**Radio-controlled concrete line placer**

**Who needs it and why**
- Concreting contractors and pump hire firms pour large slabs through a line that several people drag by hand.
- We want a self-propelled machine, driven by radio by one person. It pulls the end of the line and places concrete through a turning spout.
- A separate hose puller follows behind and is not part of this job.

**Volume and cost**
- 60 machines a year.
- Build cost at most €20,000 each, with at most €15,000 of dedicated tooling in all.

**Concrete side**
- Line joint: 4 inch heavy-duty collar, 127 mm across, 102 mm bore.
- Concrete at 20 bar.
- Full-circle placing without unwinding, at least 1.2 m from the turning axis.
- 500 N m to turn the spout.

**Moving**
- Pulls 3 kN of line on a level deck.
- At least 1 m/s.
- Goes ahead, sideways and round corners.
- Climbs and parks on a 20% ramp with the line uncoupled.
- Clears 140 mm. Keeps every corner on the ground when one stands on a 70 mm step.

**Size and handling**
- At most 520 kg ready to work, without concrete.
- At most 1.5 m wide and 2.0 m long when set to run straight, spout not counted.
- Craned onto decks by four points, each good for 2.6 kN upward.

**Safety and surroundings**
- Stops, and holds itself, when the stop is pressed, the radio link is lost or power fails. Emergency stop to EN ISO 13850.
- Full shift away from mains power. 12 V electrics, so that a site van can jump-start it.
- Rain, grout and daily washing. Plugs in the line must be quick to clear.

---

**Grip comes first**

The line pull settles the running gear. At 520 kg plus 70 kg of concrete, and a tyre friction of 0.6, the machine can pull 590 × 9.81 × 0.6 = 3.5 kN. The brief asks for 3 kN, so every wheel must drive: two would grip with half of that. For strength I take 650 kg, in case the build comes out heavy. One wheel may then carry 38% of it, 2.4 kN, with 1.44 kN of side force at the ground.

Tracks would grip as well, but they scrub when they turn and cannot go sideways. I choose four wheels, each driven and each steered through 180°. Wheelbase is 1,110 mm and track 1,080 mm.

Four wheels on a stiff frame would lift one on a 70 mm step. So the right axle is welded to the frame and the left one rocks on a 40 mm pin, by 4.25° each way. Over the track that is 80 mm.

For power I compare batteries with petrol and oil. A mean 2 kW over eight hours is 16 kWh, about 110 kg of cells at 150 Wh/kg before any motor. That loses on mass and price. A 389 cm³ petrol engine of 8.7 kW turns a 6.5 cm³ pump: 22 L/min at 170 bar is 6.2 kW, or about 7.3 kW at the shaft.

**Wheels and steering**

Each wheel sits on the tapered shaft of a 200 cm³ orbital motor, with no gearbox. The two motors on a side run in series. Half of 160 bar gives 255 N m in theory and about 205 N m at 80% efficiency. Four wheels of 228.5 mm radius then push with 4 × 205 / 0.2285 = 3.6 kN. At 50 rpm they run at 1.2 m/s.

Oil motors leak, so closed valves alone would let a parked machine creep. Each motor is therefore bought with a spring-applied 450 N m brake in its nose, released by travel pressure. A tyre under 2.4 kN slides at 329 N m, before its brake slips. The springs need no coil or software: when the travel valve centres, they set.

The fork is a channel of 160 × 40 × 8 mm, mitred and welded, with the tyre centred under the kingpin. The leg reaches about 160 MPa at its inner corner with the side force added. The kingpin sees 1.44 kN × 0.541 m = 779 N m at its 40 mm journal, which is 124 MPa. Two taper roller bearings carry it in a sleeve through the axle. The axle is a 150 × 80 × 5 mm tube, at about 65 MPa beside its motor windows.

A cylinder would not reach 180° simply, so an 80 cm³ motor turns the kingpin by chain, 13 to 40 teeth: 95 × 40 / 13 = 292 N m, or 270 after losses. Twisting a standing tyre on a contact patch of about 100 mm radius takes 0.6 × 2,400 × 2/3 × 0.1 = 96 N m. Lugs stop the fork at 95° to save the hoses.

**Concrete round a turning joint**

The inlet runs low along the middle, 312 mm above the ground, so that the line pulls low. It widens from 4 to 5 inch, turns up through a bend, passes the swivel and leaves by an elbow and spout. The lower bend sits between two couplings, because it wears and is where a plug is cleared. A skid guards it from reinforcement on the inlet side. A hanger leads the line's pull into the cross member. If its post took everything alone, 3,000 × 0.245 = 735 N m would give 71 MPa at its root.

With the spout plugged, 20 bar on the swivel's 140 mm seal lifts the rotor with 30.8 kN. Ball bearings are a poor place for that, so a needle thrust bearing takes it past their balls into the housing's lip. Two 150 mm ball bearings, 54 mm apart, hold the overhang: 20 kg at the mouth alone puts 4.8 kN on each. A polyurethane U-cup seals the concrete, and grease flushes the groove behind it out through a weep hole.

Full-circle turning rules out a cylinder. A 17-tooth pinion drives a 62-tooth gear, module 4: 150 × 62 / 17 = 547 N m, about 520 after the mesh. The tooth force at 500 N m is 4.0 kN. The mouth stands 1,320 mm out. A tyre reaches at most 1,050 mm from the slew axis, so concrete falls clear of the wheels.

**Sixty a year, with little tooling**

The cost aim keeps the frame to sawn tube, laser-cut and bent plate, and turned parts. S355 goes into the load path, S235 and DC01 into brackets and covers. Bearing seats in the axles are bored after welding, because welding pulls them. I allow a casting pattern only for the swivel housing, whose two halves are the same ductile iron casting, and a mould only for the HDPE oil tank. Engine, pump, motors, valves, couplings, bearings and radio are catalogue items.

**Oil, wires and stopping**

A six-section valve bank sits in the rear box: one section for travel, four for steering, one for slew. A flow divider serves both sides for traction, and is bypassed in turns. At each kingpin two drive hoses and the brake's hose loop round in one sleeve, with slack for the full steering angle. Rubber-lined clips hold them along frame, axles and forks.

A 12 V battery, charged by the engine, feeds the controller. The stop button and the receiver's relay lie in series, and either one drops the relay that feeds every valve coil. The button also drops the engine's run relay, which then earths the ignition. This needs an engine ordered with remote start and run relays; a plain key-switch engine will not do.

**Building and servicing it**

Frame, axles, forks and pipework are welded and painted first. Then come divider, tank and controls, and the swivel, built on the bench and lowered onto its deck. The rocking axle follows, then hoses, inlet, the four corners, valves and power pack. Battery, wheels, covers and spout go on last. The battery leaves by its own door. A rubber plug in the left cover opens to oil a chain.

**Against the brief**

One change named below is not yet in the model: it still has the thicker walls on axles and rails.

- Mass: missed. My parts add up to about 568 kg, 9% over before oil and fuel, still to be weighed. The extra weight helps grip. Before any tube is ordered, the axles, at only 65 MPa, and the rails must go to a thinner wall, once the rails' stress and the stiffness and welds of both are worked out. A millimetre off both axles and both rails saves only about 10 kg of the 48 kg plus oil and fuel, so I ask the buyer: what mass can crane and deck take?
- Line pull: to be tested. The drive gives 3.6 kN, and the tyres about the same on a dry deck. With concrete aboard, a wet deck must still offer a friction of 3,000 / (638 × 9.81) = 0.48, which is to be measured. The hanger is clamped through wide holes, so that both couplings can close: alone, its lower bolt would see 3,000 × 158 / 50 = 9.5 kN against roughly 6 kN of friction. So two stops are welded on the hanger, one on either side of its post, and their M8 screws are turned up against the post once the couplings are closed. The lower screw lies 103 mm above the pull and the upper one 65 mm higher: the upper takes 3,000 × 103 / 65 = 4.8 kN and the lower 7.8 kN, which is 212 MPa in its thread.
- Speed: met, 1.2 m/s against 1 m/s, as 50 rpm takes 2 × 0.2 × 50 = 20 of the pump's 22 L/min. Travel ahead, sideways and in turns: met, with 180° at each wheel.
- Ramp: climbing is met, as it takes 1.25 kN of the drive's 3.6 kN. Parking is to be tested: each wheel needs 71 N m of its brake's 450. With the machine empty, the tyres hold only about 2.2 kN of downhill line pull besides.
- Clearance: not yet shown. It is 156 mm at the fork legs and 181 mm under the skid on unloaded tyres, so to keep 140 mm they may squash by 16 mm at most. The tyre maker's figure at 2.4 kN is needed before release, and a stiffer tyre if it is more. Step: met, 80 mm for the 70 mm asked.
- Size: met, 1.74 m long (limit 2.0 m) and about 1.36 m wide over the hose loops (limit 1.5 m).
- Lifting points: met at 2.6 kN, about 95 MPa against a yield of 355 MPa with a sling leg 30° off vertical. At 568 kg, two points sharing the weight see 2.8 kN each. A dead machine may be craned with concrete in it, at 650 kg, and the share is then uneven: the lugs stand 390 mm left of the middle, the eyes 541 mm right. If a full spout shifts the weight some 90 mm to the left, one lug takes 631 / 931 = 68% of it, 4.3 kN and about 158 MPa. So every point is rated for 4.5 kN, at about 165 MPa, and is proof-loaded to 6.75 kN, at about 247 MPa, before anyone slings the machine.
- Line joint: met, 127 mm collar and 102.3 mm bore.
- 20 bar: to be tested. The spout's wall sees 38 MPa, but a plugged spout puts 34 kN on its two-bolt flange, which needs a pressure test. Each M12 bolt then takes 17 kN, or 204 MPa, and bends the 12 mm plates: that bending must be worked out first, and the plates thickened if it nears their yield of 355 MPa.
- Placing radius and full circle: met, 1,320 mm where 1,200 mm is the least. Slew torque: to be tested, as 520 N m at the gear leaves only 20 N m for the drag of the seals. If they drag more, the slew motor must be a larger one.
- Stopping, holding and EN ISO 13850: to be tested, with the bought brakes' and valves' own figures. The stop circuit's performance level, at least c, has to be calculated from them. Steering and slew have no brakes, only shut spools: their creep on the ramp must be worked out too, and the slew motor given a brake if the spout can swing. A dead machine will not roll and must be craned.
- 12 V: met. Shift away from mains: met, by refuelling, as the engine charges 18 A while controls and fan draw at most 17 A. Rain, grout and washing: to be tested. Plugs: to be tested; the bend comes out at two couplings.
- Build cost and tooling: not costed. Before release, parts and labour must be priced against €20,000, and the casting pattern and tank mould against €15,000. Stock tube, laser-cut plate, catalogue hydraulics and one casting used twice serve them.

design.py (build123d, millimetres) builds the pieces and their assembly, and ends with product, the parts list, where each made piece names the folder of its shop programs. Its other words: bodies: what moves as one, the first standing still; joins: how the copies of a body hold; joints: a tree, each at 0 in the pose drawn; stops: copies that meet at the end of a range; couples: gears, screws, belts and cables; rolls: how it runs on the floor; cables: drawn only; order: each copy with the way it comes from, and how far; show: about six seconds of the product at work; along: threaded on before the wire is fixed; yearly: how many are made in a year; spec: the ratings, loads, sizes and flows of such a product; drives: what moves each axis; tools: tool points with their payload. Part 1 of 5:

FILE: design.py
"""Radio-controlled concrete line placer: the outlet unit of a pair, with four driven and steered wheels and a slewing spout."""

import math

from build123d import *


# Running gear
AXLE_X, KING_Y = 555, 540  # half the wheelbase, half the track
TYRE_D, TYRE_W, TREAD_ROWS, TREAD_DEEP = 457, 216, 44, 5
HUB_Z = TYRE_D / 2
STEER_LEFT, STEER_RIGHT, STEER_LOCK, WHEEL_TURN = -3, 17, 90, 38
STUD_CIRCLE, STUD_D, STUD_KNURL, HUB_D, HUB_PILOT, HUB_L, HUB_FLANGE, NUT_SEAT = 101.6, 13, 13.1, 130, 70, 55, 12, 15  # 4 on 4 inch
TAPER_D, TAPER = 31.75, 1 / 8  # SAE J501 wheel motor shaft
MOTOR_SQUARE, MOTOR_HOLES, MOTOR_PILOT, MOTOR_SEAT, MOTOR_FLANGE, MOTOR_PORTS, MOTOR_BODY = 133, 104.4, 107.9, 108, 40, 44, 105
BRAKE_D, BRAKE_L, BRAKE_PORT, BRAKE_UNION = 105, 70, 52, 14  # the disc brake in the motor's nose passes through the fork's seat, and lies inside fork and rim
FORK_W, FORK_H, FORK_T, FORK_TOP, FORK_BACK, FORK_NOSE, FORK_FOOT = 160, 40, 8, 515, 155, 105, 156
FORK_SLOT = (-70, 45, 12)  # middle, length and width of the tie-down slots
BOXING_T, BOXING_NOSE = 5, 45  # the plate that closes the fork's top round the kingpin

# Axles and steering
BEAM_W, BEAM_H, BEAM_L, BEAM_TOP, TUBE_WALL, TUBE_R = 150, 80, 1190, 650, 5, 8
BEAM_Z = BEAM_TOP - BEAM_H / 2
SLEEVE_D, SLEEVE_HOLE, SLEEVE_FOOT, SLEEVE_TOP, SLEEVE_BORE, NIPPLE_Z = 84.8, 85, 528, 658, 62, 595
CONE_D, CUP_D, CUP_TIGHT, CONE_T, CONE_LOW, CONE_HIGH = 40, 68, 0.06, 19, 541, 642  # bearing 32008
SEAL_D, SEAL_OD, SEAL_W, SPROCKET_HUB = 50, 72, 8, 55  # the upper seal runs on the hub
KING_PILOT, KING_COLLAR, KING_SEAT, KING_THREAD, KING_TOP, KING_KEY_Z = 50, 76, 35, 30, 707, 665
KEY_W, KEY_H, KEY_L, GEAR_KEY_L, KEY_DEEP, KEY_OVER = 10, 8, 45, 22, 5, 3.3  # DIN 6885
LOCK_STOP, LOCK_T, LOCK_IN, LOCK_OUT, LOCK_FOOT, LOCK_LUG = 95, 12, 46, 72, 519, 20  # the stops that save the hoses
PITCH, ROLLER, LINKS, BIG_TEETH, SMALL_TEETH, CHAIN_C = 12.7, 8.51, 62, 40, 13, 218.57  # chain 08B-1
TOOTH_W, SPROCKET_TOP = 7.2, 694
CHAIN_Z = SPROCKET_TOP - TOOTH_W / 2
STEER_Y = KING_Y - CHAIN_C
ORBIT_SQUARE, ORBIT_HOLES, ORBIT_PILOT, ORBIT_SHOULDER, ORBIT_TIP = 80, 58.4, 44.45, 16, 42  # four-bolt orbital motor
SPLINE_D, SPLINE_ROOT, SPLINE_W, SPLINE_PLAY = 25.4, 21.6, 6.35, 0.08  # SAE J499 6B
STEER_MOTOR_L, SLEW_MOTOR_L, ORBIT_PORT_UP, ORBIT_PORTS, ORBIT_PORT_OUT = 125, 145, 17, 32, 68
WINDOW, WINDOW_R, PLATE_T, PLATE_HOLES, STRIP, WASHER_T = (96, 104), 10, 6, (116, 64), (18, 84, 8), 3
SENSOR_T, SENSOR_W, SENSOR_Z, SENSOR_POST, SENSOR_FOOT, SENSOR_BOLTS, SENSOR_SCREWS = 3, 56, 727, 99, 121, 28, 42
LEAD_Y, LEAD_HOLE, LEAD_Z = 152, 16, 709  # the way of a sensor's cable
ROCK_Z, PIN_D, PIN_HOLE_D, PIVOT_D, PIVOT_BORE, PIVOT_L, BLOCK_W = 603, 40, 40.25, 50, 43.5, 164, 150
BUSH_D, BUSH_L, BUSH_FLANGE, BUSH_RIM, BUSH_TIGHT = 44, 26, 2, 53, 0.06
YOKE_T, YOKE_W, YOKE_GAP, YOKE_TOP, YOKE_FOOT = 10, 140, 169, 698, 562
YOKE_BOLTS = [(y, z) for y in (-54, 54) for z in (577, 607)]
KEEPER_T, KEEPER_Z, KEEPER_BOLTS, KEEPER_TAP, PIN_L, PIN_SLOT = 6, 570, 44, (14, 18), 255, 5

# Axle covers
COVER_W, COVER_L, COVER_CUT, COVER_TOP, COVER_DROP, SKIN, COVER_R = 190, 1280, 44, 740, 127, 2, 4
BOSS_Y, BOSS_Z, BOSS_D = 455, 632, 18
BOSS_L = (COVER_W - BEAM_W) / 2 - SKIN
SIGHT_Y, SIGHT_D, SIGHT_RIM = 349, 98, 112
EYE_X, EYE_Y, EYE_W, EYE_Z, EYE_HOLE, LUG_T = -14, 260, 70, 766, 34, 10
EYE_FOOT, GUSSET, GUSSET_X = 45, 60, 60  # the eye's foot reaches both webs of the axle, with a gusset at each
HATCH_AT, HATCH = (-6, 520), (88, 140, 15)

# Chassis
RAIL_W, RAIL_H, RAIL_TOP, RAIL_OUT, RAIL_LEFT = 50, 75, 632, 258, -456
RAIL_RIGHT, RAIL_IN, RAIL_Y, RAIL_Z = AXLE_X - BEAM_W / 2, RAIL_OUT - RAIL_W, RAIL_OUT - RAIL_W / 2, RAIL_TOP - RAIL_H / 2
CROSS_X, CROSS_IN = RAIL_LEFT + RAIL_W / 2, RAIL_LEFT + RAIL_W
SHOE_T, SHOE_L = 15, BEAM_W - TUBE_R
LUG_X, LUG_Z, LUG_R, LUG_HOLE, FOOT_X, PAD_TOP, PAD = -390, 712, 33, 32, -503, 550, (76, 70)
TRAY_Z, TRAY_T, TRAY_R, TRAY_FRONT, TRAY_LEFT, TRAY_RIGHT, FLARE = 326, 6, 8, -590, -112, 300, 14
BRACE, BRACE_WALL, BRACE_Y, BRACE_Z = 40, (3, 5), -466, 595
DECK_T, DECK_LEFT, DECK_RIGHT, DECK_Y, DECK_PLUG = 10, -189, 160, 252, (216, 228)
DECK_TOP = RAIL_TOP + DECK_T
LABEL_AT, LABEL, LABEL_T, LABEL_SCREWS = (-264, 594), (124, 58), 1, (112, 46)
HOOD_LEFT, HOOD_RIGHT, HOOD_TOP, HOOD_NOTCH, HOOD_BOLTS = -445, -199, 706, (-250, -130, 150), (-400, -232)
SHELF_X, SHELF_Z, SHELF_W, DIVIDER_BOLTS, DIVIDER_PORT_X, DIVIDER_PORT_Z, DIVIDER_PITCH = -335, 627, 100, 260, -272, 655, 30
RELEASE_X, RELEASE_Y, RELEASE_Z = -395, (115, 145), 633  # the divider's elbows for the brakes of the left and the right axle
BOX_W, BOX_FOOT, BOX_TOP, BOX_BACK, BOX_BROW, SLOPE, SLOPE_L = 187, 329, 548, -262, -422, 51, 184
BOX_FRONT = BOX_BROW - SLOPE_L * math.cos(math.radians(SLOPE))
LATCH_AT, HINGE_AT, HINGE_L, HINGE_Z = (-266, -32), (-232, -166), 130, 4.5  # on the slope
BATTERY_X, BATTERY_Y, BATTERY, BOX_GROMMET = -250, -408, (87, 150, 110), (-250, 490)  # its terminals lie under the door
STRAP_T, STRAP_W, STRAP_OUT, STRAP_BOLTS = 3, 54, 24, 30
CUSHION, CUSHION_Y, CUSHION_SQUEEZE = (48, 18, 2), 14, 0.3
REAR_LEFT, REAR_RIGHT, REAR_BACK, REAR_TOP, REAR_T, REAR_FLOOR, REAR_FRONT, LID_SCREWS, LID_SCREW_Z = -275, 259, 524, 660, 3, 329, 170, (300, 480), 644
REAR_HOLE, FLOOR_SCREW_Z, CLINCH_D = 60, 344, 8.7
BANK_AT, BANK_FEET, BANK_PITCH, BANK_PORTS, BANK_PORT_Z = (-40, 300), (249, 80), 38, 44, 100
AERIAL_AT, RECEIVER_AT, RECEIVER_SCREWS, SWITCH_Z, STOP_X, ISOLATOR_X = (-180, 470), (430, 585), 100, 590, 195, -190
TANK_X, TANK, TANK_FOOT, TANK_WALL, TANK_R = 363, (162, 402, 252), 420, 5, 12
TANK_TOP = TANK_FOOT + TANK[2]
FILTER_Y, FILTER_BOSS, FILTER_OPENING, FILTER_SCREWS, FILTER_BOWL, FILTER_EARS, FILLER_AT, FILLER_D = -118, 144, 96, 122, 64, 86, (-40, 75), 30
PLUG_TIGHT = 0.1  # of the filler plug in the tank's wall
INSERT_D, INSERT_RIM, INSERT_L, FOAM_T, GASKET_T = 7, 10, 10, 3, 2  # a foam gasket, free and squeezed
SUCTION_Y, SUCTION_Z, DRAIN_Y, PORT_D, PORT_THREAD, PORT_RIM, PORT_OUT = 160, 462, -150, 42, 33, 48, 5  # the tank's two ports
SUCTION_X, TAIL_D, TAIL_L = 250, 25, 50  # the suction hose and its tails
COOLER_AT, COOLER, COOLER_BOLTS, COOLER_PORT, COOLER_PORT_Z, FAN_OUT = (147, 30), (45, 180, 212), 150, 110, (-187, -40), 80
CRADLE_T, BAR_X, RIGHT_BAR_X, BAR_T, BAR_FOOT, BAR_TOP, CLIP_T, CLIP_Y, CLIP_Z = 3, 273, 448, 6, 560, 655, 4, 114, (612, 636)

# Engine and pump
CRANK_AT, CRANK_H, CRANK_D = (160, -322), 133.5, 25.4  # SAE J609 shaft and flange
CRANK_Z = TRAY_Z + CRANK_H
ENGINE_FEET, ENGINE_FOOT = [(x, y) for x in (-98, 98) for y in (-35, -130)], 20
PTO_CIRCLE, CRANK_L, SPIDER_L, BELL_L, PUMP_SHAFT, PUMP_PILOT, PUMP_HOLES, PUMP_PORT, PORT_RISE = 127, 88.5, 13, 140, 15.88, 82.55, 106.4, 60, 32  # SAE A pump flange

# Concrete line and slew
SLEW_X, SLEW, INLET_Z, INLET_END = -31, 9, 312, -959
INLET_D, INLET_BORE, INLET_COLLAR, INLET_COLLAR_L = 114.3, 102.3, 127, 74  # 4 inch pipe, heavy-duty end
LINE_D, BORE, COLLAR_D, COLLAR_W, NECK_D, NECK_W, COLLAR_L, WELD_END, LINE_GAP = 141.3, 125, 148, 17, 139, 12, 33, 144, 2  # 5 inch pipe, DN125 coupling end
REDUCER_L, ELBOW_R, SKID_Z = 127, 190.5, 181
BEND_LEG = ELBOW_R + COLLAR_L + LINE_GAP / 2
LOW_JOINT, INLET_JOINT = INLET_Z + BEND_LEG, SLEW_X - BEND_LEG
REDUCER_X = INLET_JOINT - LINE_GAP / 2 - COLLAR_L - REDUCER_L
POST_T, POST_FOOT, HANGER_BOLTS, HANGER_HOLE, HANGER_WASHER = 25, 395, (420, 470), 20, (13, 35, 5)
HANGER_STOP, HANGER_SCREWS = (20, 26, 12), (480, 415)  # the stops' size, and the height of their screws left and right of the post
TOP_JOINT = 859
SPOUT_Z = TOP_JOINT + BEND_LEG
DRIVE_PIN, DRIVE_R, DRIVE_ANGLES, DRIVE_DEEP, DRIVE_PLAY, DRIVE_TIGHT = (6, 20), 68.25, (0, 100, 180, 260), 10, 0.3, 0.02  # the elbow fits them one way only
CLAMP_D, CLAMP_H, CLAMP_BOLTS, CLAMP_EAR = 195, 50, 218, 36
SWIVEL_D, SWIVEL_H, SWIVEL_LIP, SWIVEL_EAR, SWIVEL_BOLT_X, SWIVEL_BOLT_Z, EAR_T = 216, 114, 12, 167, 140, 72, 32
SWIVEL_HEEL, DOWEL, DOWEL_AT = 10, (8, 20), (122, 46)
RING_D, RING_OD, RING_W, RING_SPAN = 150, 190, 20, 54  # bearing 61830
RING_SHAFT, RING_SEAT, END_FLOAT = RING_D + 0.03, RING_OD + 0.08, 0.3
THRUST_COLLAR, THRUST_Z, NEEDLE_T, RACE_T = 186, 32, 5, 1  # needle thrust bearing AXK 150190 between two washers AS
STATOR_D, NOSE_D, NOSE_SEAL, NOSE_SEAL_W, SHOULDER_D, LIP_BORE = 176, 140, 160, 12, 162, 172
BACKUP_CORD, BACKUP_D, BACKUP_GROOVE, LANTERN_D, LANTERN_W = 2.5, 144.2, (-2.5, -5.8), 147, 5  # the second seal, and the groove between the two
RING_HIGH = DECK_TOP + SWIVEL_H - SWIVEL_LIP - RING_W
RING_LOW = RING_HIGH - RING_SPAN
GREASE_ANGLE, GREASE_Z, GREASE_WAY, GREASE_TAP, GREASE_HOLE = 45, 660, 3, (8, 11), 15  # grease flushes that groove out through a weep hole opposite
MODULE, GEAR_TEETH, PINION_TEETH, BACKLASH, GEAR_W, PINION_W, GEAR_Z = 4, 62, 17, 0.3, 25, 27, 763
GEAR_TIGHT, PINION_HUB, PINION_NECK = 0.08, 40, 6  # the gear is shrunk on
PINION_Y, STAND_Z, STAND_T, STAND_W, STAND_Y = MODULE * (GEAR_TEETH + PINION_TEETH) / 2, 740, 8, 176, (-46, 70)
INDEX_R, INDEX_ANGLE, INDEX_L, MAGNET, MAGNET_DEEP = 116, 140, 30, (6, 3), 2  # the mark that the encoder counts from
CIRCLIP_D, CIRCLIP_T, CIRCLIP_SLOT = 145, 4, 4.15  # DIN 471
GUARD_D, GUARD_BORE, GUARD_TOP, GUARD_FOOT, GUARD_T, GUARD_WRAP, NOSE_R, NOSE_WRAP = 286, 210, 806, 762, 3, 318, 52, 220
FLOOR_R, FLOOR_SCREWS, FLOOR_TAP = 139, 99, (9, 11)  # the guard's floor lies on the swivel
BRACKET_T, BRACKET_Y, BRACKET_TOP, BRACKET_BOLT_Y, BRACKET_BOLTS = 8, -190, 749, -236, (-160, 130)
BRACKET_HEADS, STUD_L = [(-167, 712), (67, 726)], 35
CHEEK_X, TAB_AT, HOOK_T, HOOK_W, HOOK_Z = 104, (-85, 726), 12, 14, 729
FLANGE_T, FLANGE_R, FLANGE_BOLTS, DOG_AT, PIN_HOLE = 12, 97, [(-18, 114), (30, -104)], (-101, 72), (-105, -22)
DOG_ANGLE, TONGUE_T, TONGUE_ROOT, TONGUE_TIP, TONGUE_W, DOG_PLAY = 143, 6, 107, 114.5, (-12, 24), 0.3  # the dog hooks over a tongue of the elbow's flange
SPIGOT_D, SPIGOT_L, SPIGOT_PLAY, SPIGOT_RECESS = 131, 4, 0.2, 5  # the flanges close before the spigot bottoms
O_RING, O_CORD, O_GROOVE = 140, 4, (5.4, 3.1)  # width and depth of its groove
SPOUT_D, SPOUT_WALL, CONE_L, CONE_LAND, SPOUT_REACH = 120, 3, 100, 16, 1320
SPOUT_START = ELBOW_R + 2 * FLANGE_T
END_W, END_UP, END_DOWN, END_T, END_BOLTS = 140, 72, 85, 6, 106
CHUTE_L, CHUTE_DOWN, CHUTE_CUT, CHUTE_T, LINER_T = 150, 250, 80, 3, 6

# Hoses and their P-clips
HOSE_D, PILOT_D, HOSE_CLIP, PILOT_CLIP, CABLE_CLIP, P_WALL, P_FOOT, P_WIDE = 15, 12, 30, 25, 15, 2.8, 2.2, 15
RELEASE_D, RELEASE_LIFT = 8, 10.5  # a brake's release hose, DN4, lies on top of its wheel's two hoses, in the same clips and sleeve
FORK_CLIP, AXLE_CLIP, AXLE_MIDDLE_CLIP = (85, -27), (56, 120), (24, -32)  # y and z on the fork's top; inward and inboard of a kingpin; inward and y at the axle's middle
REAR_CLIPS, FRONT_CLIP = {"left pilots": -335, "battery leads": -215, "engine leads": 215, "right pilots": 400}, 225  # along the rails
UNDER_TANK_X, UNDER_TANK_Y, UNDER_TANK_Z = 310, 126, 401  # the bolts of the brackets under the tank

# Controller
CASE, CASE_Z, CASE_WALL, CASE_FLOOR, CASE_LID, CASE_SCREWS, CASE_POST, CASE_WELL = (240, 110, 48), 595, 8, 5, 4, (218, 88), 11, (166, 80)
BOARD, BOARD_Z, BOARD_SCREWS, BOARD_TAP, CASE_TAP, CASE_REBATE = (190, 84, 1.6), 13, (180, 74), (6.5, 8.5), 14, 3.5
GLANDS, GLAND_PITCH, GLAND_Z, PLUG_Z, POWER_ROW, SIGNAL_ROW = 7, 27, 35, 28, -24, 32
POWER_PLUGS = {"supply": -76, "valves": -19, "engine": 62}  # x of each first pin
SIGNAL_PLUGS = {"left sensors": -78, "receiver": -50, "stop button": -24, "slew encoder": 38.5, "right sensors": 60.5}

UP = (Align.CENTER, Align.CENTER, Align.MIN)
DOWN = (Align.CENTER, Align.CENTER, Align.MAX)
PX, NX, PY, NY, PZ, NZ = (1, 0, 0), (-1, 0, 0), (0, 1, 0), (0, -1, 0), (0, 0, 1), (0, 0, -1)
CUT = Mode.SUBTRACT


def sin(degrees):
    return math.sin(math.radians(degrees))


def cos(degrees):
    return math.cos(math.radians(degrees))


def tan(degrees):
    return math.tan(math.radians(degrees))


def polar(radius, angle):
    return radius * cos(angle), radius * sin(angle)


def grid(wide, long):
    return [(x * wide / 2, y * long / 2) for x in (-1, 1) for y in (-1, 1)]


def facing(point, way):
    """A place whose z axis points that way."""
    return Plane(point, x_dir=PY if abs(way[0]) > 0.9 else PX, z_dir=way).location


def outline(points, plane=Plane.XY):
    """A face through corners (x, y), or (x, y, radius) where they are rounded."""
    spots = [Vector(p[0], p[1]) for p in points]
    marks = []
    for k, (point, spot) in enumerate(zip(points, spots)):
        if len(point) < 3 or not point[2]:
            marks.append((spot, None, spot))
            continue
        back, ahead = (spots[k - 1] - spot).normalized(), (spots[(k + 1) % len(spots)] - spot).normalized()
        half = back.get_angle(ahead) / 2
        reach = point[2] / tan(half)
        marks.append((spot + back * reach, spot + (back + ahead).normalized() * (point[2] / sin(half) - point[2]), spot + ahead * reach))
    edges = []
    for (start, middle, end), following in zip(marks, marks[1:] + marks[:1]):
        if middle is not None:
            edges.append(Edge.make_three_point_arc(start, middle, end))
        if (following[0] - end).length > 1e-5:
            edges.append(Edge.make_line(end, following[0]))
    face = Face(Wire(edges))
    return plane * (face if face.normal_at().Z > 0 else -face)


def bent(points, thick, radius, plane=Plane.XY):
    """The section of a bent sheet: one face runs through the points, and the metal lies to their left."""
    spots = [Vector(*p) for p in points]
    ways = [(b - a).normalized() for a, b in zip(spots, spots[1:])]
    near, far = [], []
    for spot, come, go in zip(spots, ways[:1] + ways, ways + ways[-1:]):
        turn = come.cross(go).Z
        other = spot + Vector(-come.Y - go.Y, come.X + go.X) * (thick / (1 + come.dot(go)))
        radii = (0, 0) if abs(turn) < 1e-9 else (radius + thick, radius) if turn > 0 else (radius, radius + thick)
        near.append((spot.X, spot.Y, radii[0]))
        far.append((other.X, other.Y, radii[1]))
    return outline(near + far[::-1], plane)


def flange(a, b, thick, radius, angle, points, way=1, level=0):
    """A flange folded up (way 1) or down (-1) from the edge a-b of a sheet that lies to the edge's left, with its inner face at that level.
    Its outline is given as (along the edge, out from the bend)."""
    a, b = Vector(*a, level), Vector(*b, level)
    along, back = (b - a).normalized(), Vector(0, 0, -way * thick)
    hinge = Axis(a + Vector(0, 0, way * radius), along * -way)
    bend = Solid.revolve(Face(Wire.make_polygon([a, b, b + back, a + back])), angle, hinge)
    return [bend, Solid.extrude(outline(points, Plane(a, x_dir=along, z_dir=NZ)), back).rotate(hinge, angle)]


def skirted(points, radius, drops):
    """A lid of sheet inside an outline (anticlockwise), its top at z = 0, with a skirt down each edge; the corners are closed."""
    spots = [Vector(*p) for p in points]
    ways = [(b - a).normalized() for a, b in zip(spots, spots[1:] + spots[:1])]
    roots, laps, relief = [], [], 0.6
    for spot, come, go in zip(spots, ways[-1:] + ways, ways):
        root = spot + Vector(-come.Y - go.Y, come.X + go.X) * ((radius + SKIN) / (1 + come.dot(go)))
        roots.append((root.X, root.Y))
        laps.append(radius * tan(come.get_angle(go) / 2) + relief - 0.2)
    with BuildPart() as lid:
        extrude(outline(roots), -SKIN)
        for a, b, way, first, last, drop in zip(roots, roots[1:] + roots[:1], ways, laps, laps[1:] + laps[:1], drops):
            a, b = tuple(Vector(a) + way * relief)[:2], tuple(Vector(b) - way * relief)[:2]
            long, deep = math.dist(a, b), drop - radius - SKIN
            add(flange(a, b, SKIN, radius, 90, [(0, 0), (long, 0), (long + last, 3), (long + last, deep), (-first, deep), (-first, 3)], -1, -SKIN))
    return lid.part


def turned(profile):
    """The half section (radius, z) of a round piece."""
    return outline(profile, Plane.XZ)


def ring(inner, outer, low, high, edge=0):
    """The half section of a plain ring, by its diameters, with its edges chamfered."""
    a, b = inner / 2, outer / 2
    if not edge:
        return turned([(a, low), (b, low), (b, high), (a, high)])
    return turned([(a, low + edge), (a + edge, low), (b - edge, low), (b, low + edge), (b, high - edge), (b - edge, high), (a + edge, high), (a, high - edge)])


def rounded(x0, x1, y0, y1, radius, plane=Plane.XY):
    return outline([(x0, y0, radius), (x1, y0, radius), (x1, y1, radius), (x0, y1, radius)], plane)


def hexagon(across, plane=Plane.XY):
    return outline([polar(across / 2 / cos(30), 60 * k) for k in range(6)], plane)


def box_tube(wide, high, long, plane, wall=TUBE_WALL, radius=TUBE_R):
    """A length of rectangular hollow section, centred on the plane."""
    with BuildPart() as tube:
        extrude(rounded(-wide / 2, wide / 2, -high / 2, high / 2, radius, plane), long / 2, both=True)
        extrude(rounded(wall - wide / 2, wide / 2 - wall, wall - high / 2, high / 2 - wall, radius - wall, plane), long / 2, both=True, mode=CUT)
    return tube.part


def flare_x(z):
    """The outer face of the engine cradle's left wall at a height."""
    return TRAY_LEFT - (z - TRAY_Z + TRAY_T) * tan(FLARE)


# ---------------------------------------------------------------- chassis


def chassis_rail(clips):
    with BuildPart() as rail:
        add(box_tube(RAIL_W, RAIL_H, RAIL_RIGHT - RAIL_LEFT, Plane.YZ.offset((RAIL_LEFT + RAIL_RIGHT) / 2)))
        with Locations(*[(x, 0, RAIL_H / 2) for x in HOOD_BOLTS]):
            Hole(2.5, 2 * TUBE_WALL)  # M5
        with Locations(*[facing((x, 0, -RAIL_H / 2), NZ) for x in clips]):
            Hole(3, 2 * TUBE_WALL)  # M6
    return rail.part


def make_rear_rail():
    return chassis_rail(REAR_CLIPS.values())


def make_engine_rail():
    with BuildPart() as rail:
        add(chassis_rail([FRONT_CLIP]))
        with Locations(facing((LABEL_AT[0], -RAIL_W / 2, LABEL_AT[1] - RAIL_Z), NY)), Locations(*grid(*LABEL_SCREWS)):
            Hole(2, 1.2 * TUBE_WALL)  # M4
    return rail.part


def make_rail_shoe():
    """Closes a rail's end below the fixed axle, and carries its lower flange on under both webs."""
    with BuildPart() as shoe:
        Box(SHOE_L, RAIL_W, SHOE_T, align=(Align.MIN, Align.CENTER, Align.MAX))
    return shoe.part


CROSS_L = RAIL_IN - BLOCK_W / 2


def make_cross_tube():
    with BuildPart() as tube:
        add(box_tube(RAIL_W, RAIL_H, CROSS_L, Plane.XZ))
        with Locations(facing((0, 0, -RAIL_H / 2), NZ)):
            Hole(3, 2 * TUBE_WALL)  # M6
    return tube.part


def make_pivot_block():
    """The solid middle of the cross member: it holds the pin against the rocking axle's pull, and the yoke's bolts clamp through it."""
    with BuildPart() as block:
        Box(RAIL_W, BLOCK_W, RAIL_H)
        with Locations(facing((0, 0, ROCK_Z - RAIL_Z), PX)):
            Hole(PIN_D / 2)
        with Locations(*[facing((0, y, z - RAIL_Z), PX) for y, z in YOKE_BOLTS]):
            Hole(5.5)
        with Locations(*[facing((RAIL_W / 2, side * KEEPER_BOLTS / 2, KEEPER_Z - RAIL_Z), PX) for side in (-1, 1)]):
            Hole(4, KEEPER_TAP[0])  # M8
            Hole(3.4, KEEPER_TAP[1])
    return block.part


def make_lug_plate():
    """Lifting lug above, foot for the axle's stop below; x and y are the machine's x and z."""
    left, under = FOOT_X + PAD[0], RAIL_TOP - RAIL_H
    with BuildPart() as plate:
        extrude(outline([(FOOT_X, 423, 10), (-430, 423, 15), (-370, 484, 15), (-368, under, 5), (-335, under, 5), (-335, 622, 30), (LUG_X + LUG_R - 5, LUG_Z + LUG_R, LUG_R - 3),
                         (left + 3, LUG_Z + LUG_R, LUG_R - 3), (left, PAD_TOP + 10), (left, PAD_TOP - LUG_T), (FOOT_X, PAD_TOP - LUG_T)]), LUG_T)
        with Locations((LUG_X, LUG_Z)):
            Hole(LUG_HOLE / 2)
    return plate.part


def make_stop_pad():
    with BuildPart() as pad:
        extrude(rounded(-PAD[0] / 2, PAD[0] / 2, -PAD[1] / 2, PAD[1] / 2, 3), -LUG_T)
    return pad.part


def make_engine_cradle():
    """Floor at z = 0, with two flared walls that hang from the engine rail."""
    back = (TRAY_R + TRAY_T) * tan(45 - FLARE / 2)
    left, right, gusset, braced = TRAY_LEFT + back, TRAY_RIGHT - back, -540, BRACE_Y - BRACE / 2 - 8
    up = lambda z: (z - TRAY_Z - TRAY_R * (1 - sin(FLARE))) / cos(FLARE)
    under, top = up(RAIL_TOP - RAIL_H), up(RAIL_TOP - TUBE_R)
    with BuildPart() as cradle:
        extrude(outline([(left, TRAY_FRONT, 18), (right, TRAY_FRONT, 18), (right, -RAIL_IN), (left, -RAIL_IN)]), -TRAY_T)
        long = -RAIL_IN - gusset
        add(flange((left, -RAIL_IN), (left, gusset), TRAY_T, TRAY_R, 90 - FLARE, [(0, 0), (long, 0), (long, 25, 10), (RAIL_W + 22, top, 10), (RAIL_W, top), (RAIL_W, under), (0, under)]))
        long = -RAIL_IN - braced
        add(flange((right, braced), (right, -RAIL_IN), TRAY_T, TRAY_R, 90 - FLARE, [(0, 0), (long, 0), (long, under), (long - RAIL_W, under), (long - RAIL_W, top), (0, top, 6)]))
        with Locations(*[(CRANK_AT[0] + x, CRANK_AT[1] + y) for x, y in ENGINE_FEET]):
            Hole(5.5, 2 * TRAY_T)
    return cradle.part


BRACE_L = RAIL_RIGHT - TRAY_RIGHT - (BRACE_Z - TRAY_Z + TRAY_T) * tan(FLARE)


def make_brace():
    """From the fixed axle at x = 0 to the cradle's flared wall."""
    with BuildPart() as brace:
        add(box_tube(BRACE, BRACE, 2 * BRACE_L, Plane.YZ.offset(-BRACE_L), *BRACE_WALL))
        split(bisect_by=Plane((-BRACE_L, 0, 0), z_dir=(cos(FLARE), 0, -sin(FLARE))), keep=Keep.TOP)
    return brace.part


SWIVEL_FEET, COOLER_SPOTS = grid(2 * SWIVEL_BOLT_X, EAR_T), [(0, -COOLER_BOLTS / 2), (0, COOLER_BOLTS / 2)]


def make_swivel_deck():
    with BuildPart() as deck:
        extrude(outline([(DECK_LEFT, -DECK_Y, 8), (DECK_RIGHT, -DECK_Y, 8), (DECK_RIGHT, 141, 15), (270, 141, 8), (270, DECK_Y - 4, 8), (DECK_LEFT, DECK_Y - 4, 8)]), DECK_T)
        with Locations((SLEW_X, 0)):
            Hole(STATOR_D / 2 + 0.25)
            with Locations(*SWIVEL_FEET):
                Hole(6.75)
        extrude(rounded(SLEW_X - 48, SLEW_X + 48, PINION_Y - 48, PINION_Y + 48, 10), DECK_T, mode=CUT)  # for the slew motor
        with Locations(*[(x, BRACKET_BOLT_Y) for x in BRACKET_BOLTS]):
            Hole(4)  # M8
        with Locations(COOLER_AT), Locations(*COOLER_SPOTS):
            Hole(4.5)
        with Locations(DECK_PLUG):
            Hole(7)  # plug weld
    return deck.part


def make_motor_stand():
    """The slew motor hangs in its notch from a motor plate, which slides on z = 0 to set the backlash."""
    half, foot, notch = STAND_W / 2, DECK_TOP - STAND_Z, ORBIT_SQUARE / 2 + 6
    with BuildPart() as stand:
        extrude(bent([(-half, foot), (-half, -STAND_T), (half, -STAND_T), (half, foot)], STAND_T, 1.5 * STAND_T, Plane.XZ.offset(-STAND_Y[1])), STAND_Y[1] - STAND_Y[0])
        extrude(rounded(-notch, notch, 2 * STAND_Y[0], notch + 2, 10), -STAND_T, mode=CUT)
        with Locations(*grid(*PLATE_HOLES)):
            Hole(4, STAND_T)  # M8
    return stand.part


def make_divider_shelf():
    with BuildPart() as shelf:
        Box(SHELF_W, 2 * RAIL_IN, PLATE_T, align=DOWN)
        with GridLocations(0, DIVIDER_BOLTS, 1, 2):
            Hole(4.5)
    return shelf.part


def make_tank_cradle():
    x, y, high = TANK[0] / 2 - 2, RAIL_IN - 2 * CRADLE_T, RAIL_TOP - 2 * TUBE_R - TANK_FOOT - CRADLE_T
    corners = [(-x, -y), (x, -y), (x, y), (-x, y)]
    with BuildPart() as cradle:
        extrude(outline(corners), -CRADLE_T)
        for a, b, tall in zip(corners, corners[1:] + corners[:1], (high, 11, high, 11)):
            long = math.dist(a, b)
            add(flange(a, b, CRADLE_T, CRADLE_T, 90, [(0, 0), (long, 0), (long, tall, 4), (0, tall, 4)]))
        with Locations((0, -DRAIN_Y)):
            Hole(10, 6)  # drains
        with Locations((0, DRAIN_Y)):
            Hole(PORT_RIM / 2 + 6, 6)  # for the tank's drain plug
    return cradle.part


def make_hose_bracket():
    """Hangs from the tank's cradle; its bolt stands at the origin."""
    with BuildPart() as bracket:
        extrude(outline([(-16, -38, 6), (16, -38, 6), (16, TANK_FOOT - CRADLE_T - UNDER_TANK_Z), (-16, TANK_FOOT - CRADLE_T - UNDER_TANK_Z)]), PLATE_T)
        Hole(3)  # M6
    return bracket.part


def make_tank_bar():
    """Between the rails, on either side of the tank; x and y are the machine's y and z."""
    with BuildPart() as bar:
        extrude(outline([(-RAIL_IN, BAR_FOOT), (RAIL_IN, BAR_FOOT), (RAIL_IN, BAR_TOP, 15), (-RAIL_IN, BAR_TOP, 15)]), BAR_T)
        with Locations(*[(CLIP_Y, z) for z in CLIP_Z]):
            Hole(3)  # M6
    return bar.part


def make_tank_clip():
    """Its upright's inner face lies at x = 0, its lip on the tank at z = 0."""
    with BuildPart() as clip:
        extrude(bent([(0, CLIP_Z[0] - 14 - TANK_TOP), (0, 0), (45, 0)], CLIP_T, CLIP_T, Plane.XZ), 16, both=True)
        with Locations(*[facing((0, 0, z - TANK_TOP), PX) for z in CLIP_Z]):
            Hole(3.3, 8)
    return clip.part


PORT_Z = BEAM_TOP - STEER_MOTOR_L + ORBIT_PORT_UP
CASE_BOLTS = [(x, CASE_Z + z) for x, z in grid(*CASE_SCREWS)]
RECEIVER_BOLTS = [(RECEIVER_AT[0] + side * RECEIVER_SCREWS / 2, RECEIVER_AT[1]) for side in (-1, 1)]


def make_valve_box_wall():
    with BuildPart() as wall:
        extrude(bent([(REAR_RIGHT, RAIL_OUT), (REAR_RIGHT, REAR_BACK), (REAR_LEFT, REAR_BACK), (REAR_LEFT, RAIL_OUT)], REAR_T, REAR_T, Plane.XY.offset(REAR_FLOOR)), REAR_TOP - 2 * SKIN - REAR_FLOOR)
        with Locations(facing((0, STEER_Y, PORT_Z), PX)):
            Hole(REAR_HOLE / 2)
        with Locations(*[facing((0, y, LID_SCREW_Z), PX) for y in LID_SCREWS]):
            Hole(CLINCH_D / 2)
        with Locations(*[facing((0, y, FLOOR_SCREW_Z), PX) for y in LID_SCREWS]):
            Hole(3.5)
        with Locations(*[facing((REAR_LEFT, y, z), NX) for y, z in RECEIVER_BOLTS], *[facing((x, REAR_BACK, z), PY) for x, z in CASE_BOLTS]):
            Hole(3.3, 10)
        with Locations(*[facing((x, REAR_BACK, SWITCH_Z), PY) for x in (STOP_X, ISOLATOR_X)]):
            Hole(11.15, 10)
    return wall.part


def make_valve_box_floor():
    """It is let down with the valve bank on it."""
    left, right, back, high = REAR_LEFT + 3 * REAR_T, REAR_RIGHT - 3 * REAR_T, REAR_BACK - 3 * REAR_T - 0.5, 22
    corners = [(right, RAIL_OUT), (right, back), (left, back), (left, RAIL_OUT)]
    with BuildPart() as floor:
        extrude(outline([(left + 50, REAR_FRONT, 10), (right - 50, REAR_FRONT, 10), *corners]), -REAR_T)
        for a, b in zip(corners, corners[1:]):
            long = math.dist(a, b)
            add(flange(a, b, REAR_T, REAR_T, 90, [(0, 0), (long, 0), (long, high, 4), (0, high, 4)]))
        with Locations(*[facing((0, y, FLOOR_SCREW_Z - REAR_FLOOR), PX) for y in LID_SCREWS]):
            Hole(CLINCH_D / 2)
        with Locations(BANK_AT), Locations(*grid(*BANK_FEET)):
            Hole(4.5)
        with Locations((REAR_LEFT + 35, REAR_BACK - 35), (REAR_RIGHT - 35, REAR_BACK - 35)):
            Hole(10)  # drains
    return floor.part


def make_valve_box_lid():
    x0, x1, y0, y1 = REAR_LEFT - SKIN, REAR_RIGHT + SKIN, RAIL_OUT - 6, REAR_BACK + SKIN + 1
    with BuildPart() as lid:
        add(skirted([(x0, y0), (x1, y0), (x1, y1), (x0, y1)], SKIN, [16, 26, 12, 26]))
        with Locations(*[facing((0, y, LID_SCREW_Z - REAR_TOP), PX) for y in LID_SCREWS]):
            Hole(3.3)
        with Locations(AERIAL_AT):
            Hole(6.1)
    return lid.part


def make_divider_cover():
    """Its top lies at z = 0."""
    foot, (edge, near, far), reach, root = RAIL_TOP - HOOD_TOP, HOOD_NOTCH, 2 * SKIN, HOOD_LEFT + 2 * SKIN
    inner = RAIL_IN - SKIN
    with BuildPart() as cover:
        extrude(bent([(-DECK_Y, foot), (-inner, foot), (-inner, -SKIN), (inner, -SKIN), (inner, foot), (DECK_Y, foot)], SKIN, SKIN, Plane.YZ.offset(root)), HOOD_RIGHT - root)
        extrude(outline([(edge - reach - 3, near), (0, near), (0, far), (edge - reach - 3, far)]), -SKIN, mode=CUT)
        extrude(outline([(edge - reach - 3, near + 4), (edge - reach, near + 4), (edge - reach, far - 4), (edge - reach - 3, far - 4)]), -SKIN)
        long = far - near - 8
        add(flange((edge - reach, near + 4), (edge - reach, far - 4), SKIN, SKIN, 90, [(0, 0), (long, 0), (long, 22, 4), (0, 22, 4)], -1, -SKIN))
        long = 2 * (RAIL_IN - reach)
        add(flange((root, long / 2), (root, -long / 2), SKIN, SKIN, 90, [(0, 0), (long, 0), (long, -foot - 7), (0, -foot - 7)], -1, -SKIN))
        with Locations(*[(x, side * RAIL_Y, foot) for x in HOOD_BOLTS for side in (-1, 1)]):
            Hole(3.3, 6)
    return cover.part


def make_data_plate():
    with BuildPart() as plate:
        extrude(rounded(-LABEL[0] / 2, LABEL[0] / 2, -LABEL[1] / 2, LABEL[1] / 2, 3), LABEL_T)
        with Locations(*grid(*LABEL_SCREWS)):
            Hole(2.25)
    return plate.part


# ---------------------------------------------------------------- battery box: it leans with the cradle's wall and clears the tyre


BOX_INSIDE, BOX_KNEE, BOX_CORNER = BOX_FRONT + SKIN, BOX_TOP - SLOPE_L * sin(SLOPE) - SKIN * tan(45 - SLOPE / 2), BOX_BROW + SKIN * tan(SLOPE / 2)
STRAP_SPOTS, STOP_SPOTS = [[(BATTERY_X + side * STRAP_BOLTS / 2, BATTERY_Y + end * (BATTERY[1] / 2 + STRAP_OUT)) for side in (-1, 1)] for end in (1, -1)]


def make_battery_tray():
    """Floor at z = 0, with the left wall."""
    right, left = flare_x(BOX_FOOT), flare_x(BOX_FOOT - SKIN) - BOX_W + 2 * SKIN * tan(45 - FLARE / 2)
    long = BOX_BACK - BOX_INSIDE
    low, high = [(z - BOX_FOOT - 2 * SKIN + SKIN * sin(FLARE)) / cos(FLARE) for z in (BOX_KNEE, BOX_TOP - SKIN)]
    with BuildPart() as tray:
        extrude(outline([(left, BOX_INSIDE), (right, BOX_INSIDE), (right, BOX_BACK), (left, BOX_BACK)]), -SKIN)
        add(flange((left, BOX_BACK), (left, BOX_INSIDE), SKIN, SKIN, 90 - FLARE, [(0, 0), (long, 0), (long, low, 3), (BOX_BACK - BOX_CORNER, high, 3), (0, high)]))
        with Locations(*STRAP_SPOTS, *STOP_SPOTS):
            Hole(3.3, 4)
    return tray.part


def make_battery_back():
    """With the right wall; x and y are the machine's x and z."""
    top, long = BOX_TOP - SKIN, BOX_BACK - SKIN - BOX_INSIDE
    a, b, c = [(flare_x(z) - 2 * SKIN / cos(FLARE), z) for z in (BOX_FOOT, top - 1, top)]
    low, high = (BOX_KNEE - 1 - BOX_FOOT) / cos(FLARE), math.dist(a, b)
    with BuildPart() as back:
        extrude(outline([(flare_x(BOX_FOOT) - BOX_W, BOX_FOOT), a, c, (flare_x(top) - BOX_W, top)]), SKIN)
        add(flange(a, b, SKIN, SKIN, 90, [(0, 0), (high, 0), (high, BOX_BACK - SKIN - BOX_CORNER, 3), (low, long, 3), (0, long)], 1, SKIN))
        with Locations(BOX_GROMMET):
            Hole(20, 2 * SKIN)
    return back.part


def slope_band(first, last, inset, radius):
    """Corners of a band of the slope, from first to last down it, inset from the box's sides."""
    right = lambda s: flare_x(BOX_TOP - s * sin(SLOPE)) - 0.6
    return [(right(last) - BOX_W + inset, -last, radius), (right(last) - inset, -last, radius), (right(first) - inset, -first, radius), (right(first) - BOX_W + inset, -first, radius)]


def make_battery_hood():
    """Top, slope and front in one; the slope's inner face lies at z = 0, the brow at y = 0."""
    first, last = 2 * SKIN * tan(SLOPE / 2), SLOPE_L - 2 * SKIN * tan(45 - SLOPE / 2)
    a, b, c, d = [p[:2] for p in slope_band(first, last, 0, 0)]
    top, front = BOX_BACK + SKIN - BOX_BROW - first, BOX_TOP - SLOPE_L * sin(SLOPE) - (SLOPE_L - last) - BOX_FOOT
    with BuildPart() as hood:
        extrude(outline([a, b, c, d]), SKIN)
        add(flange(c, d, SKIN, SKIN, SLOPE, [(0, 0), (BOX_W, 0), (BOX_W, top), (0, top)], -1))
        add(flange(a, b, SKIN, SKIN, 90 - SLOPE, [(0, 0), (BOX_W, 0), (BOX_W + front * tan(FLARE), front), (front * tan(FLARE), front)], -1))
        extrude(outline(slope_band(10, 159, 19, 8)), SKIN, mode=CUT)
    return hood.part


def make_battery_door():
    with BuildPart() as door:
        extrude(outline(slope_band(3, 163, 12, 16)), SKIN)
        with Locations(LATCH_AT):
            Hole(9.6)
    return door.part


def make_battery_strap():
    """Stands behind the battery. Its upright's inner face lies at z = 0 and y points up; a lip lies on the battery and two wings hold its sides."""
    x, top, radius, half = BATTERY[0] / 2 + 0.2 - STRAP_T, BATTERY[2] + CUSHION[2] - CUSHION_SQUEEZE - STRAP_T, STRAP_T, STRAP_W / 2
    with BuildPart() as strap:
        extrude(outline([(-half, 6), (half, 6), (x, 26), (x, top - 20), (half, top), (-half, top), (-x, top - 20), (-x, 26)]), STRAP_T)
        add(flange((half, top), (-half, top), STRAP_T, radius, 90, [(0, 0), (STRAP_W, 0), (STRAP_W, 21, 5), (0, 21, 5)], -1))
        add(flange((-half, 6), (half, 6), STRAP_T, radius, 90, [(0, 0), (STRAP_W, 0), (STRAP_W, 29, 5), (0, 29, 5)], 1, STRAP_T))
        for a, b in (((x, 26), (x, top - 20)), ((-x, top - 20), (-x, 26))):
            add(flange(a, b, STRAP_T, radius, 90, [(0, 0), (top - 46, 0), (top - 46, 20, 5), (0, 20, 5)], -1))
        with Locations(*[facing((side * STRAP_BOLTS / 2, 0, STRAP_OUT), PY) for side in (-1, 1)]):
            Hole(CLINCH_D / 2, 6)
    return strap.part


def make_battery_stop():
    """Keeps the battery, whose face lies at y = 0, under the strap's lip."""
    with BuildPart() as stop:
        extrude(bent([(-STRAP_OUT - 11, 0), (0, 0), (0, 30)], STRAP_T, STRAP_T, Plane.YZ), STRAP_W / 2, both=True)
        with Locations((0, -STRAP_OUT)), GridLocations(STRAP_BOLTS, 0, 2, 1):
            Hole(CLINCH_D / 2)
    return stop.part


def make_battery_pad():
    with BuildPart() as pad:
        extrude(rounded(-CUSHION[0] / 2, CUSHION[0] / 2, -CUSHION[1] / 2, CUSHION[1] / 2, 3), CUSHION[2])
    return pad.part


# ---------------------------------------------------------------- axles


AXLE_HOLES, AXLE_TAPS = [(x, side * (STEER_Y + y)) for x, y in grid(*PLATE_HOLES) for side in (-1, 1)], grid(SENSOR_BOLTS, 2 * (KING_Y - SENSOR_FOOT))
AXLE_LEADS = [(0, side * (KING_Y - LEAD_Y), z * BEAM_H / 2) for side, z in ((-1, 1), (1, 1), (1, -1))]  # both sensors' cables enter from below, and rise inside the chains' loops


def axle_clips(inward):
    """The bolts of the hose clips under an axle; inward is the sign of the way to the machine's middle."""
    return [*[(inward * AXLE_CLIP[0], side * (KING_Y - AXLE_CLIP[1]), -BEAM_H / 2) for side in (-1, 1)], (inward * AXLE_MIDDLE_CLIP[0], AXLE_MIDDLE_CLIP[1], -BEAM_H / 2)]


def axle_tube(inward):
    with BuildPart() as axle:
        add(box_tube(BEAM_W, BEAM_H, BEAM_L, Plane.XZ))
        with GridLocations(0, 2 * KING_Y, 1, 2):
            Hole(SLEEVE_HOLE / 2)
        with BuildSketch(), GridLocations(0, 2 * STEER_Y, 1, 2):
            RectangleRounded(*WINDOW, WINDOW_R)
        extrude(amount=BEAM_H, both=True, mode=CUT)
        with Locations(*[(x, y, BEAM_H / 2) for x, y in AXLE_HOLES]):
            Hole(4.5, 2 * TUBE_WALL)
        with Locations(*[(x, y, BEAM_H / 2) for x, y in AXLE_TAPS]):
            Hole(2.5, 2 * TUBE_WALL)  # M5
        for spot in AXLE_LEADS:
            with Locations(spot):
                Cylinder(LEAD_HOLE / 2, 4 * TUBE_WALL, mode=CUT)
        with Locations(*[facing(spot, NZ) for spot in axle_clips(inward)]):
            Hole(3, 2 * TUBE_WALL)  # M6
    return axle.part


def make_fixed_axle():
    return axle_tube(-1)


def make_rocking_axle():
    with BuildPart() as axle:
        add(axle_tube(1))
        with Locations(facing((0, 0, ROCK_Z - BEAM_Z), PX)):
            Hole(PIVOT_D / 2)
    return axle.part


SLEEVE_L, SEAL_DEEP, CUP_LOW, CUP_HIGH = SLEEVE_TOP - SLEEVE_FOOT, SEAL_W + 2, CONE_LOW + CONE_T - SLEEVE_FOOT, CONE_HIGH - CONE_T - SLEEVE_FOOT

def make_kingpin_sleeve(stock=0):
    """Stock is what the lathe leaves in the seats, which are bored after welding."""
    r, cup, seal, lead = SLEEVE_D / 2, (CUP_D - CUP_TIGHT - stock) / 2, (SEAL_OD - stock) / 2, 0.5 + stock / 2
    with BuildPart() as sleeve:
        revolve(turned([(seal + lead, 0), (r - 1, 0), (r, 1), (r, SLEEVE_L - 1), (r - 1, SLEEVE_L), (seal + lead, SLEEVE_L), (seal, SLEEVE_L - lead), (seal, SLEEVE_L - SEAL_DEEP),
                        (cup + lead, SLEEVE_L - SEAL_DEEP), (cup, SLEEVE_L - SEAL_DEEP - lead), (cup, CUP_HIGH), (SLEEVE_BORE / 2, CUP_HIGH),
                        (SLEEVE_BORE / 2, CUP_LOW), (cup, CUP_LOW), (cup, SEAL_DEEP + lead), (cup + lead, SEAL_DEEP), (seal, SEAL_DEEP), (seal, lead)]))
        with Locations(facing((0, -r, NIPPLE_Z - SLEEVE_FOOT), NY)):
            Hole(3, 15)  # M6 for the grease nipple
    return sleeve.part


def make_steering_stop():
    """Hangs from the axle along the sleeve; x runs inboard from the kingpin, y is the machine's z."""
    under, lug = BEAM_TOP - BEAM_H, FORK_TOP + LOCK_LUG
    with BuildPart() as stop:
        extrude(outline([(SLEEVE_D / 2, LOCK_FOOT), (LOCK_OUT, LOCK_FOOT, 3), (LOCK_OUT, lug + 3, 8), (LOCK_OUT + 18, under), (SLEEVE_D / 2, under)]), LOCK_T / 2, both=True)
    return stop.part


def make_stop_lug():
    """Two stand on each fork; x runs out from the kingpin."""
    with BuildPart() as lug:
        extrude(outline([(LOCK_IN, 0), (LOCK_OUT, 0), (LOCK_OUT, LOCK_LUG, 3), (LOCK_IN, LOCK_LUG, 3)]), LOCK_T / 2, both=True)
    return lug.part


def make_cover_boss():
    with BuildPart() as boss:
        revolve(ring(8, BOSS_D, 0, BOSS_L))  # M8
        chamfer(boss.edges().filter_by(GeomType.CIRCLE).group_by(SortBy.RADIUS)[-1].sort_by(Axis.Z)[-1], 0.5)
    return boss.part


def make_lifting_eye():
    foot, half, (left, right) = BEAM_TOP - EYE_Z, EYE_W / 2, [side * (BEAM_W / 2 - TUBE_R) - EYE_X for side in (-1, 1)]
    neck = COVER_TOP - SKIN - 6 - EYE_Z
    with BuildPart() as eye:
        extrude(outline([(left, foot), (right, foot), (right, foot + EYE_FOOT, 6), (half, neck, 6), (half, half, half), (-half, half, half), (-half, neck, 6), (left, foot + EYE_FOOT, 6)]), LUG_T / 2, both=True)
        Hole(EYE_HOLE / 2)
    return eye.part


def make_eye_gusset():
    """Stands over a web of the axle, and takes the sling's inward pull."""
    with BuildPart() as gusset:
        extrude(outline([(0, 0), (GUSSET, 0), (GUSSET, 6), (6, EYE_FOOT - 5), (0, EYE_FOOT - 5)]), BRACKET_T / 2, both=True)
    return gusset.part


def pivot_blank():
    """The pivot tube as it is welded in."""
    with BuildPart() as tube:
        revolve(ring(PIVOT_BORE, PIVOT_D - 0.2, 0, PIVOT_L, 0.75))
    return tube.part


def make_pivot_tube():
    with BuildPart() as tube:
        add(pivot_blank())
        with Locations((0, 0, 0), (0, 0, PIVOT_L)):
            Cylinder(BUSH_D / 2, 2 * BUSH_L, mode=CUT)
    return tube.part


def make_pivot_bush():
    r, tip = (BUSH_D + BUSH_TIGHT) / 2, BUSH_FLANGE - BUSH_L
    with BuildPart() as bush:
        revolve(turned([(PIN_D / 2, tip), (r - 0.4, tip), (r, tip + 1), (r, 0), (BUSH_RIM / 2, 0), (BUSH_RIM / 2, BUSH_FLANGE), (PIN_D / 2, BUSH_FLANGE, 1.8)]))
    return bush.part


PIN_FIT, PIN_HEAD, KEEPER_SLOT = PIN_D - 0.08, 16, KEEPER_T + 0.4  # f7 with its chrome


def make_pivot_pin(stock=0):
    """The keeper lies on z = 0, and its slot opens toward -y; stock is what the lathe leaves for grinding."""
    r, tip = (PIN_FIT + stock) / 2, PIN_HEAD - PIN_L
    with BuildPart() as pin:
        revolve(turned([(0, tip), (PIN_FIT / 2 - 1.5, tip), (r, tip + 3 + stock), (r, PIN_HEAD - 1 - stock / 2), (PIN_FIT / 2 - 1, PIN_HEAD), (0, PIN_HEAD)]))
        with Locations((0, -PIN_D / 2, KEEPER_T / 2)):
            Box(PIN_D, 2 * PIN_SLOT, KEEPER_SLOT, mode=CUT)
    return pin.part


def make_keeper_plate():
    with BuildPart() as keeper:
        extrude(rounded(-35, 35, -13, ROCK_Z - PIN_D / 2 + PIN_SLOT - 0.2 - KEEPER_Z, 4), KEEPER_T)
        with GridLocations(KEEPER_BOLTS, 0, 2, 1):
            Hole(4.5)
    return keeper.part


def make_yoke():
    """Reaches over the rocking axle to carry the pin's outer end; the origin lies on the pin, in the face that is bolted on."""
    far, top, foot = -YOKE_GAP - 2 * YOKE_T, YOKE_TOP - ROCK_Z, YOKE_FOOT - ROCK_Z
    with BuildPart() as yoke:
        extrude(bent([(0, foot), (0, top), (far, top), (far, foot)], YOKE_T, 2 * YOKE_T, Plane.XZ), YOKE_W / 2, both=True)
        with Locations(facing((0, 0, 0), PX)):
            Hole(PIN_HOLE_D / 2)
        with Locations(*[facing((0, y, z - ROCK_Z), PX) for y, z in YOKE_BOLTS]):
            Hole(5, 2 * YOKE_T)  # M10
    return yoke.part


def axle_cover():
    """What both covers share; the top lies at z = 0."""
    x, y = COVER_W / 2, COVER_L / 2
    half = [(x - COVER_CUT, -y), (x, COVER_CUT - y), (x, y - COVER_CUT), (x - COVER_CUT, y)]
    with BuildPart() as cover:
        add(skirted(half + [(-u, -v) for u, v in half], COVER_R, [COVER_DROP] * 8))
        with Locations(*[facing((0, side * BOSS_Y, BOSS_Z - COVER_TOP), PX) for side in (-1, 1)]):
            Hole(5.5)  # wide, for where the welder sets the bosses
    return cover.part


def make_rocking_axle_cover():
    with BuildPart() as cover:
        add(axle_cover())
        with Locations((0, SIGHT_Y)):
            Hole(SIGHT_D / 2)
        extrude(rounded(-YOKE_W / 2 - 12, YOKE_W / 2 + 12, -2 * COVER_DROP, -22, 5, Plane.YZ), COVER_W, mode=CUT)
    return cover.part


def make_fixed_axle_cover():
    with BuildPart() as cover:
        add(axle_cover())
        with BuildSketch():
            with Locations((EYE_X, -EYE_Y), (EYE_X, EYE_Y)):
                RectangleRounded(EYE_W + 16, LUG_T + 10, 2)
            with Locations(HATCH_AT):
                RectangleRounded(HATCH[0] - 20, HATCH[1] - 20, 8)  # drains and airs the cap
        extrude(amount=-SKIN, mode=CUT)
        for y0, y1, top in ((-RAIL_OUT - 8, 16 - RAIL_IN, 657), (RAIL_IN - 16, RAIL_OUT + 8, 657), (BRACE_Y - BRACE / 2 - 6, BRACE_Y + BRACE / 2 + 6, 620)):
            extrude(rounded(y0, y1, -2 * COVER_DROP, top - COVER_TOP, 2, Plane.YZ), -COVER_W, mode=CUT)
    return cover.part


def make_hatch_cap():
    x, y = HATCH[0] / 2, HATCH[1] / 2
    with BuildPart() as cap:
        add(skirted([(-x, -y), (x, -y), (x, y), (-x, y)], SKIN, [HATCH[2]] * 4))
    return cap.part


def grommet(hole, bore, rim, panel, lip):
    """A rubber ring for a panel whose outer face lies at z = 0."""
    with BuildPart() as part:
        revolve(turned([(bore / 2, lip, lip / 3), (rim / 2, lip, lip * 0.9), (rim / 2, 0), (hole / 2, 0), (hole / 2, -panel), (hole / 2 + 2, -panel), (hole / 2 - 1, -panel - lip), (bore / 2, -panel - lip)]))
    return part.part


def make_sight_ring():
    """A blind grommet: it keeps fingers off the chain, and is pulled out to oil it."""
    with BuildPart() as plug:
        add(grommet(SIGHT_D, SIGHT_D - 10, SIGHT_RIM, SKIN, 5))
        with Locations((0, 0, -SKIN - 5)):
            Cylinder(SIGHT_D / 2 - 4, 2, align=UP)  # its skin
    return plug.part


def make_axle_grommet():
    return grommet(LEAD_HOLE, LEAD_HOLE - 4, LEAD_HOLE + 5, TUBE_WALL, 2)


def make_sensor_grommet():
    return grommet(LEAD_HOLE, LEAD_HOLE - 4, LEAD_HOLE + 5, SENSOR_T, 2)


def make_hose_grommet():
    return grommet(REAR_HOLE, REAR_HOLE - 8, REAR_HOLE + 10, REAR_T, 3)


def make_battery_grommet():
    return grommet(40, 32, 48, SKIN, 2.2)


# ---------------------------------------------------------------- forks and steering


def channel(plane):
    """The fork's section, its back at y = 0 and its flanges toward -y."""
    x = FORK_W / 2
    return outline([(-x, 0), (-x, -FORK_H), (FORK_T - x, -FORK_H), (FORK_T - x, -FORK_T), (x - FORK_T, -FORK_T), (x - FORK_T, -FORK_H), (x, -FORK_H), (x, 0)], plane)


def make_fork_top():
    """The kingpin stands at the origin; mitred to the leg."""
    with BuildPart() as top:
        extrude(channel(Plane.XZ.offset(-FORK_BACK)), FORK_BACK + FORK_NOSE)
        split(bisect_by=Plane((0, FORK_BACK, 0), z_dir=(0, -1, 1)), keep=Keep.TOP)
        Hole(KING_PILOT / 2)
        with BuildSketch(Plane.YZ), Locations((FORK_SLOT[0], -(FORK_H + FORK_T) / 2)):
            SlotOverall(*FORK_SLOT[1:])
        extrude(amount=FORK_W, both=True, mode=CUT)
        with Locations(facing((0, *FORK_CLIP), PX)):
            Hole(3)  # M6 for a hose clip on either side
    return top.part


def make_fork_boxing():
    """Closes the channel from the leg to beyond the kingpin, whose foot it holds."""
    half = FORK_W / 2 - FORK_T - 0.1
    with BuildPart() as plate:
        extrude(outline([(-half, -BOXING_NOSE), (half, -BOXING_NOSE), (half, FORK_BACK - FORK_T), (-half, FORK_BACK - FORK_T)]), BOXING_T)
        Hole(KING_PILOT / 2 + 0.1)
    return plate.part


def make_fork_leg():
    """The wheel motor's face lies at the origin."""
    with BuildPart() as leg:
        extrude(channel(Plane.XY.offset(FORK_FOOT - HUB_Z)), FORK_TOP - FORK_FOOT)
        split(bisect_by=Plane((0, 0, FORK_TOP - HUB_Z), z_dir=(0, 1, -1)), keep=Keep.TOP)
        with Locations(facing((0, 0, 0), PY)):
            Hole(MOTOR_SEAT / 2)
            with Locations(*grid(MOTOR_HOLES, MOTOR_HOLES)):
                Hole(6.75)
    return leg.part


# Kingpin, as (diameter, from, to) above the fork's top
KING_STEPS = [(KING_PILOT - 0.1, -FORK_H - 4, 0), (KING_COLLAR, 0, 10), (SEAL_D, 10, CONE_LOW - FORK_TOP), (CONE_D - 0.02, CONE_LOW - FORK_TOP, CONE_HIGH - 2 - FORK_TOP),
              (KING_SEAT - 0.02, CONE_HIGH - 2 - FORK_TOP, SPROCKET_TOP - 4 - FORK_TOP), (KING_THREAD, SPROCKET_TOP - 4 - FORK_TOP, KING_TOP - FORK_TOP)]
KING_RELIEF, MAGNET_TAP = (27.6, 4), (14, 18)  # diameter and width behind the M30 x 1.5; depths of thread and core


def make_kingpin():
    (pilot, foot, _), (collar, _, rim), (land, _, seat), (journal, _, step), (hub, _, neck), (thread, _, top) = [(d / 2, a, b) for d, a, b in KING_STEPS]
    relief = KING_RELIEF[0] / 2
    with BuildPart() as pin:
        revolve(turned([(0, foot), (pilot - 1, foot), (pilot, foot + 1), (pilot, 0), (collar, 0), (collar, rim - 1), (collar - 1, rim), (land, rim), (land, seat - 2), (land - 1, seat), (journal, seat),
                        (journal, step - 1), (journal - 1, step), (hub, step), (hub, neck - 0.5), (hub - 0.5, neck), (relief, neck), (relief, neck + KING_RELIEF[1]), (thread, neck + KING_RELIEF[1]),
                        (thread, top - 1.2), (thread - 1.2, top), (0, top)]))
        with Locations((0, 0, KING_KEY_Z - FORK_TOP)), PolarLocations(KING_SEAT / 2 - KEY_DEEP, 2):
            add(make_key(KEY_L), mode=CUT)
        with Locations((0, 0, top)):
            Hole(4, MAGNET_TAP[0])  # M8 for the sensor's magnet
            Hole(3.4, MAGNET_TAP[1])
    return pin.part


def make_key(long):
    with BuildPart() as key:
        with BuildSketch(Plane.YZ):
            SlotOverall(long, KEY_W, rotation=90)
        extrude(amount=KEY_H)
    return key.part


def make_bearing_cup():
    """Its back lies on z = 0."""
    with BuildPart() as cup:
        revolve(turned([(28.25, 0), (CUP_D / 2, 0, 1), (CUP_D / 2, 14.5), (31.83, 14.5)]))
    return cup.part
